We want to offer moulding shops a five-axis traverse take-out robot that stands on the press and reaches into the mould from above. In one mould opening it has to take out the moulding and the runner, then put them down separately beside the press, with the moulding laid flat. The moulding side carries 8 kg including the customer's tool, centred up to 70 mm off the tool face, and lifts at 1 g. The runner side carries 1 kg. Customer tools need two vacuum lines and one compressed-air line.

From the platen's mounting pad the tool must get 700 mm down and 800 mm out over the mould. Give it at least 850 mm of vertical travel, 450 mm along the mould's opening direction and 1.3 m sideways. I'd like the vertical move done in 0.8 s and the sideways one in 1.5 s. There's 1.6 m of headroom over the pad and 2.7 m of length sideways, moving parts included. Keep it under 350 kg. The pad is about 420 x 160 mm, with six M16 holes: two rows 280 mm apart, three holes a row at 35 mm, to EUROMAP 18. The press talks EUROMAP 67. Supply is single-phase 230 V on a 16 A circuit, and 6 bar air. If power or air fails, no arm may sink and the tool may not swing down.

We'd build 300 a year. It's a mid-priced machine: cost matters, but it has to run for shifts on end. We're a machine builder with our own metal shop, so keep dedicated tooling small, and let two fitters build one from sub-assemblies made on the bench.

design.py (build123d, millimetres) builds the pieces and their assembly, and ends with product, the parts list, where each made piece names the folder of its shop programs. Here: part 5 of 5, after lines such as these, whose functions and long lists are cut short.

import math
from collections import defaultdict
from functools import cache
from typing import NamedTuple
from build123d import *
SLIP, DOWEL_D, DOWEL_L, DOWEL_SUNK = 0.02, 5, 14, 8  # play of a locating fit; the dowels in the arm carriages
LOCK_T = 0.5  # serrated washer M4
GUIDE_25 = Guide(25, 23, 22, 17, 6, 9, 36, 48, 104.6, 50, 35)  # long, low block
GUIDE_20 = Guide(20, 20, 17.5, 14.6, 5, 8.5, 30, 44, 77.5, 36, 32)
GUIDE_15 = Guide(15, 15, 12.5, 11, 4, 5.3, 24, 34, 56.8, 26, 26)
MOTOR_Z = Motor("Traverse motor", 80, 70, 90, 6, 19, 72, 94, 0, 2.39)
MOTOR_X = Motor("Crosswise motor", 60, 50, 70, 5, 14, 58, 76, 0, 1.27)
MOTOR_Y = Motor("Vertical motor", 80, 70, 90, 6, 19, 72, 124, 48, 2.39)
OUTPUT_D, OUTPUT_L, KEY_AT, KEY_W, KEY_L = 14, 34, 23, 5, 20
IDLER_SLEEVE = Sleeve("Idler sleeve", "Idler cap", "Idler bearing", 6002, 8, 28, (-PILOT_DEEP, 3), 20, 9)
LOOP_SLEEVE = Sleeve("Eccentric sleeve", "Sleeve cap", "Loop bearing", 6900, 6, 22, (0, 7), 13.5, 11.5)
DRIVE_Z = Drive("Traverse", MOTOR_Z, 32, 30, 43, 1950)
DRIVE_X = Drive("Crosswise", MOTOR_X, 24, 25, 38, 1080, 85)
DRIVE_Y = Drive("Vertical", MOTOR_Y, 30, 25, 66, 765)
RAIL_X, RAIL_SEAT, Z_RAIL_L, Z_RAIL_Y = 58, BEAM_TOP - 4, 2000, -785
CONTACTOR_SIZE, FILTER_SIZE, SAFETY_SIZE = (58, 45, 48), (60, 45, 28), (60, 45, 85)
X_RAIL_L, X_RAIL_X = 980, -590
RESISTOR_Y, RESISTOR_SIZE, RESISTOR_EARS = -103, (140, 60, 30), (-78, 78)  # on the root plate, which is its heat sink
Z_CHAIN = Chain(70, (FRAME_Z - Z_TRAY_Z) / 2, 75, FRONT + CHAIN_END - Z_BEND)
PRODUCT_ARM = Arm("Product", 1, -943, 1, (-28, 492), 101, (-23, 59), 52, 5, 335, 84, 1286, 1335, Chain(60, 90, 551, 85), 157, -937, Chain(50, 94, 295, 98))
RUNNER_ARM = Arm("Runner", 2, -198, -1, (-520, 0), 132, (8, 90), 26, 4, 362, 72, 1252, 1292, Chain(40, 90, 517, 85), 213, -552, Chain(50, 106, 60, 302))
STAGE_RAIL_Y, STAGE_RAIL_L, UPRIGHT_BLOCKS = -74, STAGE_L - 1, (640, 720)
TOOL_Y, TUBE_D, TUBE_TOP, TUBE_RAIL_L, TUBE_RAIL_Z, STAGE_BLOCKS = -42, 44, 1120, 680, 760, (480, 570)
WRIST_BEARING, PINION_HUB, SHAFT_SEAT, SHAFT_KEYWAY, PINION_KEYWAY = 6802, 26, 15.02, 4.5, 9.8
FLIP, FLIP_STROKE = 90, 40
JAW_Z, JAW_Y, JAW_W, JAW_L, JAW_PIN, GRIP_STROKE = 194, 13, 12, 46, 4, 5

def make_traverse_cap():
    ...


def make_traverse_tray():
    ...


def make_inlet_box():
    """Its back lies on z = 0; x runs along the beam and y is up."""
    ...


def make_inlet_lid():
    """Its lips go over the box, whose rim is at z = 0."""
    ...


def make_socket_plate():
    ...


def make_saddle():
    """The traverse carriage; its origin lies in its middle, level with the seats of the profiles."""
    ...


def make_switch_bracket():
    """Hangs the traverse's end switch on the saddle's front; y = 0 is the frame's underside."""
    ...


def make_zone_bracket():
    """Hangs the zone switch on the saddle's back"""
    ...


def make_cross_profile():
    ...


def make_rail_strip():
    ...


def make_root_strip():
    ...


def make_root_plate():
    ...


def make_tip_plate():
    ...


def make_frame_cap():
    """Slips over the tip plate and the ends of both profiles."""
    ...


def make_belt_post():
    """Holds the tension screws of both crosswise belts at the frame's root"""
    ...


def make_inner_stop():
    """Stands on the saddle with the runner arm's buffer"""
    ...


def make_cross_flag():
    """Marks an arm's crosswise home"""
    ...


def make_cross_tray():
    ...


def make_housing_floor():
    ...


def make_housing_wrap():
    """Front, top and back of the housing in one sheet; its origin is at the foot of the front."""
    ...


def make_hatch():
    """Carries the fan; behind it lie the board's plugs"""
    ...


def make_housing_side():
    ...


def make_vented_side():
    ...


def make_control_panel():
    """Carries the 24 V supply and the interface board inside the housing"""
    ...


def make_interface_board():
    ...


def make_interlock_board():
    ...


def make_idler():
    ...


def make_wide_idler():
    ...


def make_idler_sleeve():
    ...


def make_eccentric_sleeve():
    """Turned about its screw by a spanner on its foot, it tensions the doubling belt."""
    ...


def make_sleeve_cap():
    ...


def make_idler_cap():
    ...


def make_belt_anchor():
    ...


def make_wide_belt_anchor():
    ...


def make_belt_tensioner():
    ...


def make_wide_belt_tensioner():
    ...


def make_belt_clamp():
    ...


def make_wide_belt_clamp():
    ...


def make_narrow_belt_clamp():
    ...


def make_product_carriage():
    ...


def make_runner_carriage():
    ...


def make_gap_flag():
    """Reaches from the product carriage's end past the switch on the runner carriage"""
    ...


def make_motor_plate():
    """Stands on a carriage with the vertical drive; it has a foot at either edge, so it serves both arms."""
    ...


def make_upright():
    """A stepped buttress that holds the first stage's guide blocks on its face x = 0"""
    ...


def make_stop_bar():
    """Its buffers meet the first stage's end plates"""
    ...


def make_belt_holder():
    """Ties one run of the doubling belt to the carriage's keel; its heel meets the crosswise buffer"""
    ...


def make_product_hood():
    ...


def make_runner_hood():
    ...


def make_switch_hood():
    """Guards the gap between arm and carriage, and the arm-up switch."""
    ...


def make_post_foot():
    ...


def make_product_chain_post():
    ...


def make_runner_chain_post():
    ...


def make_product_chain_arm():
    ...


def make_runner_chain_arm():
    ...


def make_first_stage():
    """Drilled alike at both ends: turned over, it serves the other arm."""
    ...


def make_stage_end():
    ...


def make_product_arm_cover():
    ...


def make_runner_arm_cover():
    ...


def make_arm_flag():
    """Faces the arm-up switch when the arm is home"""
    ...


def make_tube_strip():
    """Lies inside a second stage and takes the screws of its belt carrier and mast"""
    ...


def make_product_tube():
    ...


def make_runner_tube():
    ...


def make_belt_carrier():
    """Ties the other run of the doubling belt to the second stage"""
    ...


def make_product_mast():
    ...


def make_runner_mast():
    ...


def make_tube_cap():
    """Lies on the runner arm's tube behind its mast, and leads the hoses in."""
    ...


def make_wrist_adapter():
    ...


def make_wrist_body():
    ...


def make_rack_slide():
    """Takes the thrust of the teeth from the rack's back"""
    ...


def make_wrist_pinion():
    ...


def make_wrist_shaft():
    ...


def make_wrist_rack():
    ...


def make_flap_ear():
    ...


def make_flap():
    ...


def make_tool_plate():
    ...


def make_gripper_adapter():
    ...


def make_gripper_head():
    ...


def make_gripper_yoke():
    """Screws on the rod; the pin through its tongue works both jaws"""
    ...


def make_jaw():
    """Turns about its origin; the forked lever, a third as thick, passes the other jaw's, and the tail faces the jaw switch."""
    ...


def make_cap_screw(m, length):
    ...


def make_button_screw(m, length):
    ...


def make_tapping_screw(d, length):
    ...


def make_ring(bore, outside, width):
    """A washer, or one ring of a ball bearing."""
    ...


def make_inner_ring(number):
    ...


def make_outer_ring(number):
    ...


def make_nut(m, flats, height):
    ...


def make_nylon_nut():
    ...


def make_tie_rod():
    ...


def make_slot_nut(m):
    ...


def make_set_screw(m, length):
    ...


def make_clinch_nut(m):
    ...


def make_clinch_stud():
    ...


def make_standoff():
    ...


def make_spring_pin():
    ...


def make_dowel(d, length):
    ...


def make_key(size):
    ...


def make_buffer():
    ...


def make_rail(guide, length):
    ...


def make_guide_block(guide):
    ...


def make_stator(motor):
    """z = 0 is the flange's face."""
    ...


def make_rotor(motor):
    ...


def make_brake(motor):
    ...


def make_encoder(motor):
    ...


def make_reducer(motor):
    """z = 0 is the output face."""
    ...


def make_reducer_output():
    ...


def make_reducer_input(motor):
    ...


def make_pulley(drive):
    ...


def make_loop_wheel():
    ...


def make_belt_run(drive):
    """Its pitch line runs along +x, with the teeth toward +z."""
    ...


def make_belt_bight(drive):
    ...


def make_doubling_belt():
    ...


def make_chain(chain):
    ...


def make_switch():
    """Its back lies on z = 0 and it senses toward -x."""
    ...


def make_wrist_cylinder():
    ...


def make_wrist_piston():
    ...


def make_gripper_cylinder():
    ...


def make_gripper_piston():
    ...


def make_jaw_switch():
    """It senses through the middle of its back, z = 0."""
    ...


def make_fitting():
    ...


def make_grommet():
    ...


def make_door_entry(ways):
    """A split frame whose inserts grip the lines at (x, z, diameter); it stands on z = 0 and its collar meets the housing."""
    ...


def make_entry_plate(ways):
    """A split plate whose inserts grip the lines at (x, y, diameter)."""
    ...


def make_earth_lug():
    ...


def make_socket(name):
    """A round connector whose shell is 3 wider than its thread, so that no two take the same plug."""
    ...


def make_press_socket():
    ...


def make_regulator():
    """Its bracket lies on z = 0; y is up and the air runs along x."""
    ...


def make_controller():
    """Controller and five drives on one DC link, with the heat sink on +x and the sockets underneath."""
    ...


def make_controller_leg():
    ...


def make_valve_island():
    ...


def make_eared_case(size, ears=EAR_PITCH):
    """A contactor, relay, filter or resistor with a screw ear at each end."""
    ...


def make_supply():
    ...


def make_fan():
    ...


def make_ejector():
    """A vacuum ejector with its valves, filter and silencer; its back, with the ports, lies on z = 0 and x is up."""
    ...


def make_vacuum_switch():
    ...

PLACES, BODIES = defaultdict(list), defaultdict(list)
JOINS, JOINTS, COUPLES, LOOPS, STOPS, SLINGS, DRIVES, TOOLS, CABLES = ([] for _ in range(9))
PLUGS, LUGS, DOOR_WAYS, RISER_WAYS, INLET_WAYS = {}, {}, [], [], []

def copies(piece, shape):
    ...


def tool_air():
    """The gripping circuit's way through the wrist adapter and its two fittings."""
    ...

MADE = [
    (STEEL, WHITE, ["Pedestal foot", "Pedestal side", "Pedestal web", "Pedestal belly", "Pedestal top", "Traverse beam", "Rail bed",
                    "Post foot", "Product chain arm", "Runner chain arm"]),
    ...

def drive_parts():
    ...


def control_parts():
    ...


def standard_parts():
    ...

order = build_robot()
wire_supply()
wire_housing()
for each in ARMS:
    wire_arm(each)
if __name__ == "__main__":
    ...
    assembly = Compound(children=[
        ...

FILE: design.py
        *copies("Saddle", make_saddle()),  # Saddle
        *copies("Cross profile", make_cross_profile()),  # Cross profile
        *copies("Root strip", make_root_strip()),  # Root strip
        *copies("Rail strip", make_rail_strip()),  # Rail strip
        *copies("Belt post", make_belt_post()),  # Belt post
        *copies("Inner stop", make_inner_stop()),  # Inner stop
        *copies("Cross flag", make_cross_flag()),  # Cross flag
        *copies("Root plate", make_root_plate()),  # Root plate
        *copies("Tip plate", make_tip_plate()),  # Tip plate
        *copies("Switch bracket", make_switch_bracket()),  # Switch bracket
        *copies("Zone bracket", make_zone_bracket()),  # Zone bracket
        *copies("Wide idler", make_wide_idler()),  # Wide idler
        *copies("Idler sleeve", make_idler_sleeve()),  # Idler sleeve
        *copies("Idler cap", make_idler_cap()),  # Idler cap
        *copies("Wide belt anchor", make_wide_belt_anchor()),  # Wide belt anchor
        *copies("Wide belt clamp", make_wide_belt_clamp()),  # Wide belt clamp
        *copies("Wide belt tensioner", make_wide_belt_tensioner()),  # Wide belt tensioner
        *copies("Traverse cap", make_traverse_cap()),  # Traverse cap
        *copies("Traverse tray", make_traverse_tray()),  # Traverse tray
        *copies("Inlet box", make_inlet_box()),  # Inlet box
        *copies("Interlock board", make_interlock_board()),  # Interlock board
        *copies("Socket plate", make_socket_plate()),  # Socket plate
        *copies("Inlet lid", make_inlet_lid()),  # Inlet lid
        *copies("Runner carriage", make_runner_carriage()),  # Runner carriage
        *copies("Belt holder", make_belt_holder()),  # Belt holder
        *copies("Idler", make_idler()),  # Idler
        *copies("Motor plate", make_motor_plate()),  # Motor plate
        *copies("Runner tube", make_runner_tube()),  # Runner tube
        *copies("Tube strip", make_tube_strip()),  # Tube strip
        *copies("Belt carrier", make_belt_carrier()),  # Belt carrier
        *copies("Runner mast", make_runner_mast()),  # Runner mast
        *copies("Tube cap", make_tube_cap()),  # Tube cap
        *copies("Gripper head", make_gripper_head()),  # Gripper head
        *copies("Gripper adapter", make_gripper_adapter()),  # Gripper adapter
        *copies("Gripper yoke", make_gripper_yoke()),  # Gripper yoke
        *copies("Jaw", make_jaw()),  # Jaw
        *copies("First stage", make_first_stage()),  # First stage
        *copies("Upright", make_upright()),  # Upright
        *copies("Stop bar", make_stop_bar()),  # Stop bar
        *copies("Stage end", make_stage_end()),  # Stage end
        *copies("Eccentric sleeve", make_eccentric_sleeve()),  # Eccentric sleeve
        *copies("Sleeve cap", make_sleeve_cap()),  # Sleeve cap
        *copies("Narrow belt clamp", make_narrow_belt_clamp()),  # Narrow belt clamp
        *copies("Belt anchor", make_belt_anchor()),  # Belt anchor
        *copies("Belt clamp", make_belt_clamp()),  # Belt clamp
        *copies("Belt tensioner", make_belt_tensioner()),  # Belt tensioner
        *copies("Runner arm cover", make_runner_arm_cover()),  # Runner arm cover
        *copies("Arm flag", make_arm_flag()),  # Arm flag
        *copies("Product carriage", make_product_carriage()),  # Product carriage
        *copies("Gap flag", make_gap_flag()),  # Gap flag
        *copies("Product tube", make_product_tube()),  # Product tube
        *copies("Product mast", make_product_mast()),  # Product mast
        *copies("Wrist body", make_wrist_body()),  # Wrist body
        *copies("Rack slide", make_rack_slide()),  # Rack slide
        *copies("Wrist rack", make_wrist_rack()),  # Wrist rack
        *copies("Wrist adapter", make_wrist_adapter()),  # Wrist adapter
        *copies("Wrist pinion", make_wrist_pinion()),  # Wrist pinion
        *copies("Wrist shaft", make_wrist_shaft()),  # Wrist shaft
        *copies("Flap ear", make_flap_ear()),  # Flap ear
        *copies("Flap", make_flap()),  # Flap
        *copies("Tool plate", make_tool_plate()),  # Tool plate
        *copies("Product arm cover", make_product_arm_cover()),  # Product arm cover
        *copies("Cross tray", make_cross_tray()),  # Cross tray
        *copies("Frame cap", make_frame_cap()),  # Frame cap
        *copies("Post foot", make_post_foot()),  # Post foot
        *copies("Runner chain post", make_runner_chain_post()),  # Runner chain post
        *copies("Runner chain arm", make_runner_chain_arm()),  # Runner chain arm
        *copies("Switch hood", make_switch_hood()),  # Switch hood
        *copies("Runner hood", make_runner_hood()),  # Runner hood
        *copies("Product chain post", make_product_chain_post()),  # Product chain post
        *copies("Product chain arm", make_product_chain_arm()),  # Product chain arm
        *copies("Product hood", make_product_hood()),  # Product hood
        *copies("Housing floor", make_housing_floor()),  # Housing floor
        *copies("Control panel", make_control_panel()),  # Control panel
        *copies("Interface board", make_interface_board()),  # Interface board
        *copies("Housing wrap", make_housing_wrap()),  # Housing wrap
        *copies("Housing side", make_housing_side()),  # Housing side
        *copies("Vented side", make_vented_side()),  # Vented side
        *copies("Hatch", make_hatch()),  # Hatch
        *copies("Dowel 8x20", make_dowel(8, 20)),  # Dowel 8x20
        *copies("Traverse rail", make_rail(GUIDE_25, Z_RAIL_L)),  # Traverse rail
        *copies("Guide block 25", make_guide_block(GUIDE_25)),  # Guide block 25
        *copies("Buffer", make_buffer()),  # Buffer
        *copies("Crosswise rail", make_rail(GUIDE_20, X_RAIL_L)),  # Crosswise rail
        *copies("Guide block 20", make_guide_block(GUIDE_20)),  # Guide block 20
        *copies("Slot nut M5", make_slot_nut(5)),  # Slot nut M5
        *copies("Slot nut M4", make_slot_nut(4)),  # Slot nut M4
        *copies("Braking resistor", make_eared_case(RESISTOR_SIZE, RESISTOR_EARS)),  # Braking resistor
        *copies("Proximity switch", make_switch()),  # Proximity switch
        *copies("Reducer 80", make_reducer(MOTOR_Y)),  # Reducer 80
        *copies("Reducer output 80", make_reducer_output()),  # Reducer output 80
        *copies("Reducer input 80", make_reducer_input(MOTOR_Y)),  # Reducer input 80
        *copies("Key 5x5x20", make_key(KEY_W)),  # Key 5x5x20
        *copies("Traverse pulley", make_pulley(DRIVE_Z)),  # Traverse pulley
        *copies("End washer", make_ring(5.5, 18, 2)),  # End washer
        *copies("Lock washer M5", make_ring(5.3, 10, 0.6)),  # Lock washer M5
        *copies("Idler bearing inner", make_inner_ring(IDLER_SLEEVE.bearing)),  # Idler bearing inner
        *copies("Idler bearing outer", make_outer_ring(IDLER_SLEEVE.bearing)),  # Idler bearing outer
        *copies("Traverse belt run", make_belt_run(DRIVE_Z)),  # Traverse belt run
        *copies("Traverse belt bight", make_belt_bight(DRIVE_Z)),  # Traverse belt bight
        *copies("Lock nut M5", make_nut(5, 8, 2.5)),  # Lock nut M5
        *copies("Clinch nut M4", make_clinch_nut(4)),  # Clinch nut M4
        *copies("Clinch stud", make_clinch_stud()),  # Clinch stud
        *copies("Standoff", make_standoff()),  # Standoff
        *copies("Lock washer M4", make_ring(4.3, 8, LOCK_T)),  # Lock washer M4
        *copies("Earth lug", make_earth_lug()),  # Earth lug
        *copies("Nut M4", make_nut(4, 7, 3.2)),  # Nut M4
        *copies("Contactor", make_eared_case(CONTACTOR_SIZE)),  # Contactor
        *copies("Mains filter", make_eared_case(FILTER_SIZE)),  # Mains filter
        *copies("Safety relay", make_eared_case(SAFETY_SIZE)),  # Safety relay
        *copies("Mains socket", make_socket("Mains")),  # Mains socket
        *copies("Panel socket", make_socket("Panel")),  # Panel socket
        *copies("Fence socket", make_socket("Fence")),  # Fence socket
        *copies("Press socket", make_press_socket()),  # Press socket
        *copies("Box entry", make_entry_plate(INLET_WAYS)),  # Box entry
        *copies("Filter regulator", make_regulator()),  # Filter regulator
        *copies("Traverse chain", make_chain(Z_CHAIN)),  # Traverse chain
        *copies("Dowel 5x14", make_dowel(DOWEL_D, DOWEL_L)),  # Dowel 5x14
        *copies("Reducer 60", make_reducer(MOTOR_X)),  # Reducer 60
        *copies("Reducer output 60", make_reducer_output()),  # Reducer output 60
        *copies("Reducer input 60", make_reducer_input(MOTOR_X)),  # Reducer input 60
        *copies("Crosswise pulley", make_pulley(DRIVE_X)),  # Crosswise pulley
        *copies("Crosswise motor stator", make_stator(MOTOR_X)),  # Crosswise motor stator
        *copies("Crosswise motor rotor", make_rotor(MOTOR_X)),  # Crosswise motor rotor
        *copies("Crosswise motor encoder", make_encoder(MOTOR_X)),  # Crosswise motor encoder
        *copies("Vertical pulley", make_pulley(DRIVE_Y)),  # Vertical pulley
        *copies("Vertical motor stator", make_stator(MOTOR_Y)),  # Vertical motor stator
        *copies("Vertical motor rotor", make_rotor(MOTOR_Y)),  # Vertical motor rotor
        *copies("Vertical motor encoder", make_encoder(MOTOR_Y)),  # Vertical motor encoder
        *copies("Vertical motor brake", make_brake(MOTOR_Y)),  # Vertical motor brake
        *copies("Second stage rail", make_rail(GUIDE_15, TUBE_RAIL_L)),  # Second stage rail
        *copies("Guide block 15", make_guide_block(GUIDE_15)),  # Guide block 15
        *copies("Gripper cylinder", make_gripper_cylinder()),  # Gripper cylinder
        *copies("Gripper piston", make_gripper_piston()),  # Gripper piston
        *copies("Tie rod", make_tie_rod()),  # Tie rod
        *copies("Lock nut M4", make_nylon_nut()),  # Lock nut M4
        *copies("Dowel 4x12", make_dowel(4, 12)),  # Dowel 4x12
        *copies("Dowel 4x32", make_dowel(4, 32)),  # Dowel 4x32
        *copies("Jaw switch", make_jaw_switch()),  # Jaw switch
        *copies("First stage rail", make_rail(GUIDE_20, STAGE_RAIL_L)),  # First stage rail
        *copies("Loop wheel", make_loop_wheel()),  # Loop wheel
        *copies("Loop bearing inner", make_inner_ring(LOOP_SLEEVE.bearing)),  # Loop bearing inner
        *copies("Loop bearing outer", make_outer_ring(LOOP_SLEEVE.bearing)),  # Loop bearing outer
        *copies("Doubling belt", make_doubling_belt()),  # Doubling belt
        *copies("Vertical belt run", make_belt_run(DRIVE_Y)),  # Vertical belt run
        *copies("Vertical belt bight", make_belt_bight(DRIVE_Y)),  # Vertical belt bight
        *copies("Wrist cylinder", make_wrist_cylinder()),  # Wrist cylinder
        *copies("Wrist piston", make_wrist_piston()),  # Wrist piston
        *copies("Tool fitting", make_fitting()),  # Tool fitting
        *copies("Wrist bearing inner", make_inner_ring(WRIST_BEARING)),  # Wrist bearing inner
        *copies("Wrist bearing outer", make_outer_ring(WRIST_BEARING)),  # Wrist bearing outer
        *copies("Spring pin", make_spring_pin()),  # Spring pin
        *copies("Crosswise belt run", make_belt_run(DRIVE_X)),  # Crosswise belt run
        *copies("Crosswise belt bight", make_belt_bight(DRIVE_X)),  # Crosswise belt bight
        *copies("Runner cross chain", make_chain(RUNNER_ARM.cross_chain)),  # Runner cross chain
        *copies("Runner arm chain", make_chain(RUNNER_ARM.chain)),  # Runner arm chain
        *copies("Product cross chain", make_chain(PRODUCT_ARM.cross_chain)),  # Product cross chain
        *copies("Product arm chain", make_chain(PRODUCT_ARM.chain)),  # Product arm chain
        *copies("Traverse motor stator", make_stator(MOTOR_Z)),  # Traverse motor stator
        *copies("Traverse motor rotor", make_rotor(MOTOR_Z)),  # Traverse motor rotor
        *copies("Traverse motor encoder", make_encoder(MOTOR_Z)),  # Traverse motor encoder
        *copies("Floor entry", make_entry_plate(RISER_WAYS)),  # Floor entry
        *copies("Grommet", make_grommet()),  # Grommet
        *copies("Power supply", make_supply()),  # Power supply
        *copies("Valve island", make_valve_island()),  # Valve island
        *copies("Controller", make_controller()),  # Controller
        *copies("Controller leg", make_controller_leg()),  # Controller leg
        *copies("Door entry", make_door_entry(DOOR_WAYS)),  # Door entry
        *copies("Clinch nut M3", make_clinch_nut(3)),  # Clinch nut M3
        *copies("Vacuum ejector", make_ejector()),  # Vacuum ejector
        *copies("Vacuum switch", make_vacuum_switch()),  # Vacuum switch
        *copies("Fan", make_fan()),  # Fan
        *copies("Cap screw M3x6", make_cap_screw(3, 6)),  # Cap screw M3x6
        *copies("Cap screw M3x8", make_cap_screw(3, 8)),  # Cap screw M3x8
        *copies("Cap screw M3x12", make_cap_screw(3, 12)),  # Cap screw M3x12
        *copies("Cap screw M3x20", make_cap_screw(3, 20)),  # Cap screw M3x20

        *copies("Button screw M4x6", make_button_screw(4, 6)),  # Button screw M4x6
        *copies("Button screw M4x8", make_button_screw(4, 8)),  # Button screw M4x8
        *copies("Button screw M4x10", make_button_screw(4, 10)),  # Button screw M4x10
        *copies("Cap screw M4x12", make_cap_screw(4, 12)),  # Cap screw M4x12
        *copies("Button screw M4x16", make_button_screw(4, 16)),  # Button screw M4x16
        *copies("Cap screw M4x16", make_cap_screw(4, 16)),  # Cap screw M4x16
        *copies("Button screw M4x25", make_button_screw(4, 25)),  # Button screw M4x25
        *copies("Cap screw M4x35", make_cap_screw(4, 35)),  # Cap screw M4x35
        *copies("Cap screw M4x40", make_cap_screw(4, 40)),  # Cap screw M4x40
        *copies("Set screw M5x10", make_set_screw(5, 10)),  # Set screw M5x10
        *copies("Cap screw M5x12", make_cap_screw(5, 12)),  # Cap screw M5x12
        *copies("Cap screw M5x16", make_cap_screw(5, 16)),  # Cap screw M5x16
        *copies("Set screw M5x16", make_set_screw(5, 16)),  # Set screw M5x16
        *copies("Cap screw M5x20", make_cap_screw(5, 20)),  # Cap screw M5x20
        *copies("Cap screw M5x25", make_cap_screw(5, 25)),  # Cap screw M5x25
        *copies("Cap screw M5x30", make_cap_screw(5, 30)),  # Cap screw M5x30
        *copies("Cap screw M5x55", make_cap_screw(5, 55)),  # Cap screw M5x55
        *copies("Cap screw M5x60", make_cap_screw(5, 60)),  # Cap screw M5x60
        *copies("Tapping screw 5.5x16", make_tapping_screw(5.5, 16)),  # Tapping screw 5.5x16
        *copies("Cap screw M6x12", make_cap_screw(6, 12)),  # Cap screw M6x12
        *copies("Cap screw M6x16", make_cap_screw(6, 16)),  # Cap screw M6x16
        *copies("Set screw M6x20", make_set_screw(6, 20)),  # Set screw M6x20
        *copies("Cap screw M6x20", make_cap_screw(6, 20)),  # Cap screw M6x20
        *copies("Cap screw M6x25", make_cap_screw(6, 25)),  # Cap screw M6x25
        *copies("Cap screw M6x30", make_cap_screw(6, 30)),  # Cap screw M6x30
        *copies("Cap screw M6x35", make_cap_screw(6, 35)),  # Cap screw M6x35
        *copies("Button screw M6x35", make_button_screw(6, 35)),  # Button screw M6x35
        *copies("Cap screw M8x30", make_cap_screw(8, 30)),  # Cap screw M8x30
        *copies("Cap screw M8x45", make_cap_screw(8, 45)),  # Cap screw M8x45
        *copies("Cap screw M8x55", make_cap_screw(8, 55)),  # Cap screw M8x55
        *copies("Cap screw M10x20", make_cap_screw(10, 20)),  # Cap screw M10x20
        *copies("Cap screw M10x35", make_cap_screw(10, 35)),  # Cap screw M10x35
    ])

    product = {
        "name": "Five-axis traverse take-out robot",
        "yearly": 300,
        "pieces": {**{piece: {"folder": piece.lower().replace(" ", "_"), "material": material, "finish": finish} for material, finish, names in MADE for piece in names},
                   **drive_parts(), **control_parts(), **standard_parts()},
        "bodies": BODIES,
        "joins": JOINS,  # threads without a lock nut or lock washer go in with medium thread locker
        "joints": JOINTS,
        "stops": STOPS,
        "loops": LOOPS,
        "couples": COUPLES,
        "slings": SLINGS,
        "drives": DRIVES,  # a vertical drive moves its first stage; the tool goes twice as far and as fast
        "tools": TOOLS,
        # Rails:   230 V AC, 16 A, from the inlet under the inlet box, 3 x 2.5 mm2, by fuse, filter and two contactors in series to the five drives.
        #          24 V DC, 4.5 A, from the supply, which is fed ahead of the contactors, to the interface board and by the link cable to the
        #          interlock board: brakes 2 x 0.5 A, valves 0.3 A, contactors 0.4 A, relays 0.3 A, fan 0.1 A, switches 0.3 A, controller logic 1 A.
        #          On the interface board the brakes have a 1.5 A fuse of their own, and all else one of 4 A.
        #          Earth: from the inlet to box and beam, in the mains cable to the controller and a stud in the floor, and from a second stud to the housing.
        #          Air, 6 bar, from the filter regulator by a 10 mm hose to the valve island.
        # Sockets: mains, pendant, fence and press each have a shell of their own size.
        # Motors:  X1, X2 and Z each by a 7 mm cable, 4 x 1 mm2, 14 A peak; Y1 and Y2 each by a 10 mm cable, 4 x 1 mm2 and a screened brake pair,
        #          2 x 0.5 mm2; the encoders by a 6 mm screened cable each. The DC link dumps into the 200 W resistor on the root plate.
        # Brakes:  Y1 and Y2 from relays K1 and K2 of the interface board by the brake pairs; a 47 V clamp lets each set within 20 ms.
        # Sensors: traverse ends, outside the mould area, two crosswise homes, two arms up, arms near, jaws empty, two vacuum switches, low air,
        #          the wrist's pair of reed switches and the resistor's thermal switch, by thirteen leads to the interface board.
        # Valves and fan: from that board's transistors and its 24 V rail; each ejector's valves share the lead of its vacuum switch.
        #          Without current the wrist is pushed upright, the jaws are drawn shut and the ejectors, on the direct air outlets, suck.
        # Press:   EUROMAP 67, on the interlock board. Mould area free is wired from the switches (both arms up, or outside) by force-guided
        #          relays; the mould may close by two more in series, which the same switches feed; all five are read back.
        # Stop:    the pendant's button, the press's button, the press's guard and the fence gate lie in series in both channels of the safety
        #          relay; two more contacts of the pendant's button stop the press. The drives ramp down at once (Z in 0.2 s) and the brakes
        #          are set; after 0.5 s the relay takes off torque, contactors and brake supply. Without power the drives short their motors.
        "cables": CABLES,
        "order": order,
        "show": [
            {"move": {"Y1 vertical": 330, "Y2 vertical": 330, "X1 crosswise": 280, "X2 crosswise": -150, "grip": GRIP_STROKE}, "seconds": 0.7},
            {"move": {"X1 crosswise": 180, "X2 crosswise": -60}, "seconds": 0.3},
            {"move": {"grip": 0}, "seconds": 0.2},
            {"move": {"X1 crosswise": 280, "X2 crosswise": -150}, "seconds": 0.3},
            {"move": {"Y1 vertical": 0, "Y2 vertical": 0}, "seconds": 0.5},
            {"move": {"Z traverse": 900, "X1 crosswise": 60, "X2 crosswise": -280, "wrist flip": FLIP}, "seconds": 1},
            {"move": {"grip": GRIP_STROKE}, "seconds": 0.2},
            {"move": {"Z traverse": 1400}, "seconds": 0.6},
            {"move": {"Y1 vertical": 330}, "seconds": 0.5},
            {"move": {"Y1 vertical": 0}, "seconds": 0.5},
            {"move": {"Z traverse": 0, "X1 crosswise": 0, "X2 crosswise": 0, "wrist flip": 0, "grip": 0}, "seconds": 1.4},
        ],
        "stands": False,
        "mounted": ["Pedestal foot-1"],  # six M16 bolts hold it on the fixed platen, inside the cell's fence; neither is drawn
        "spec": {"grams": 295000, "volts": 230, "watts": 3570,
                 "flows": [tool_air()]},
    }
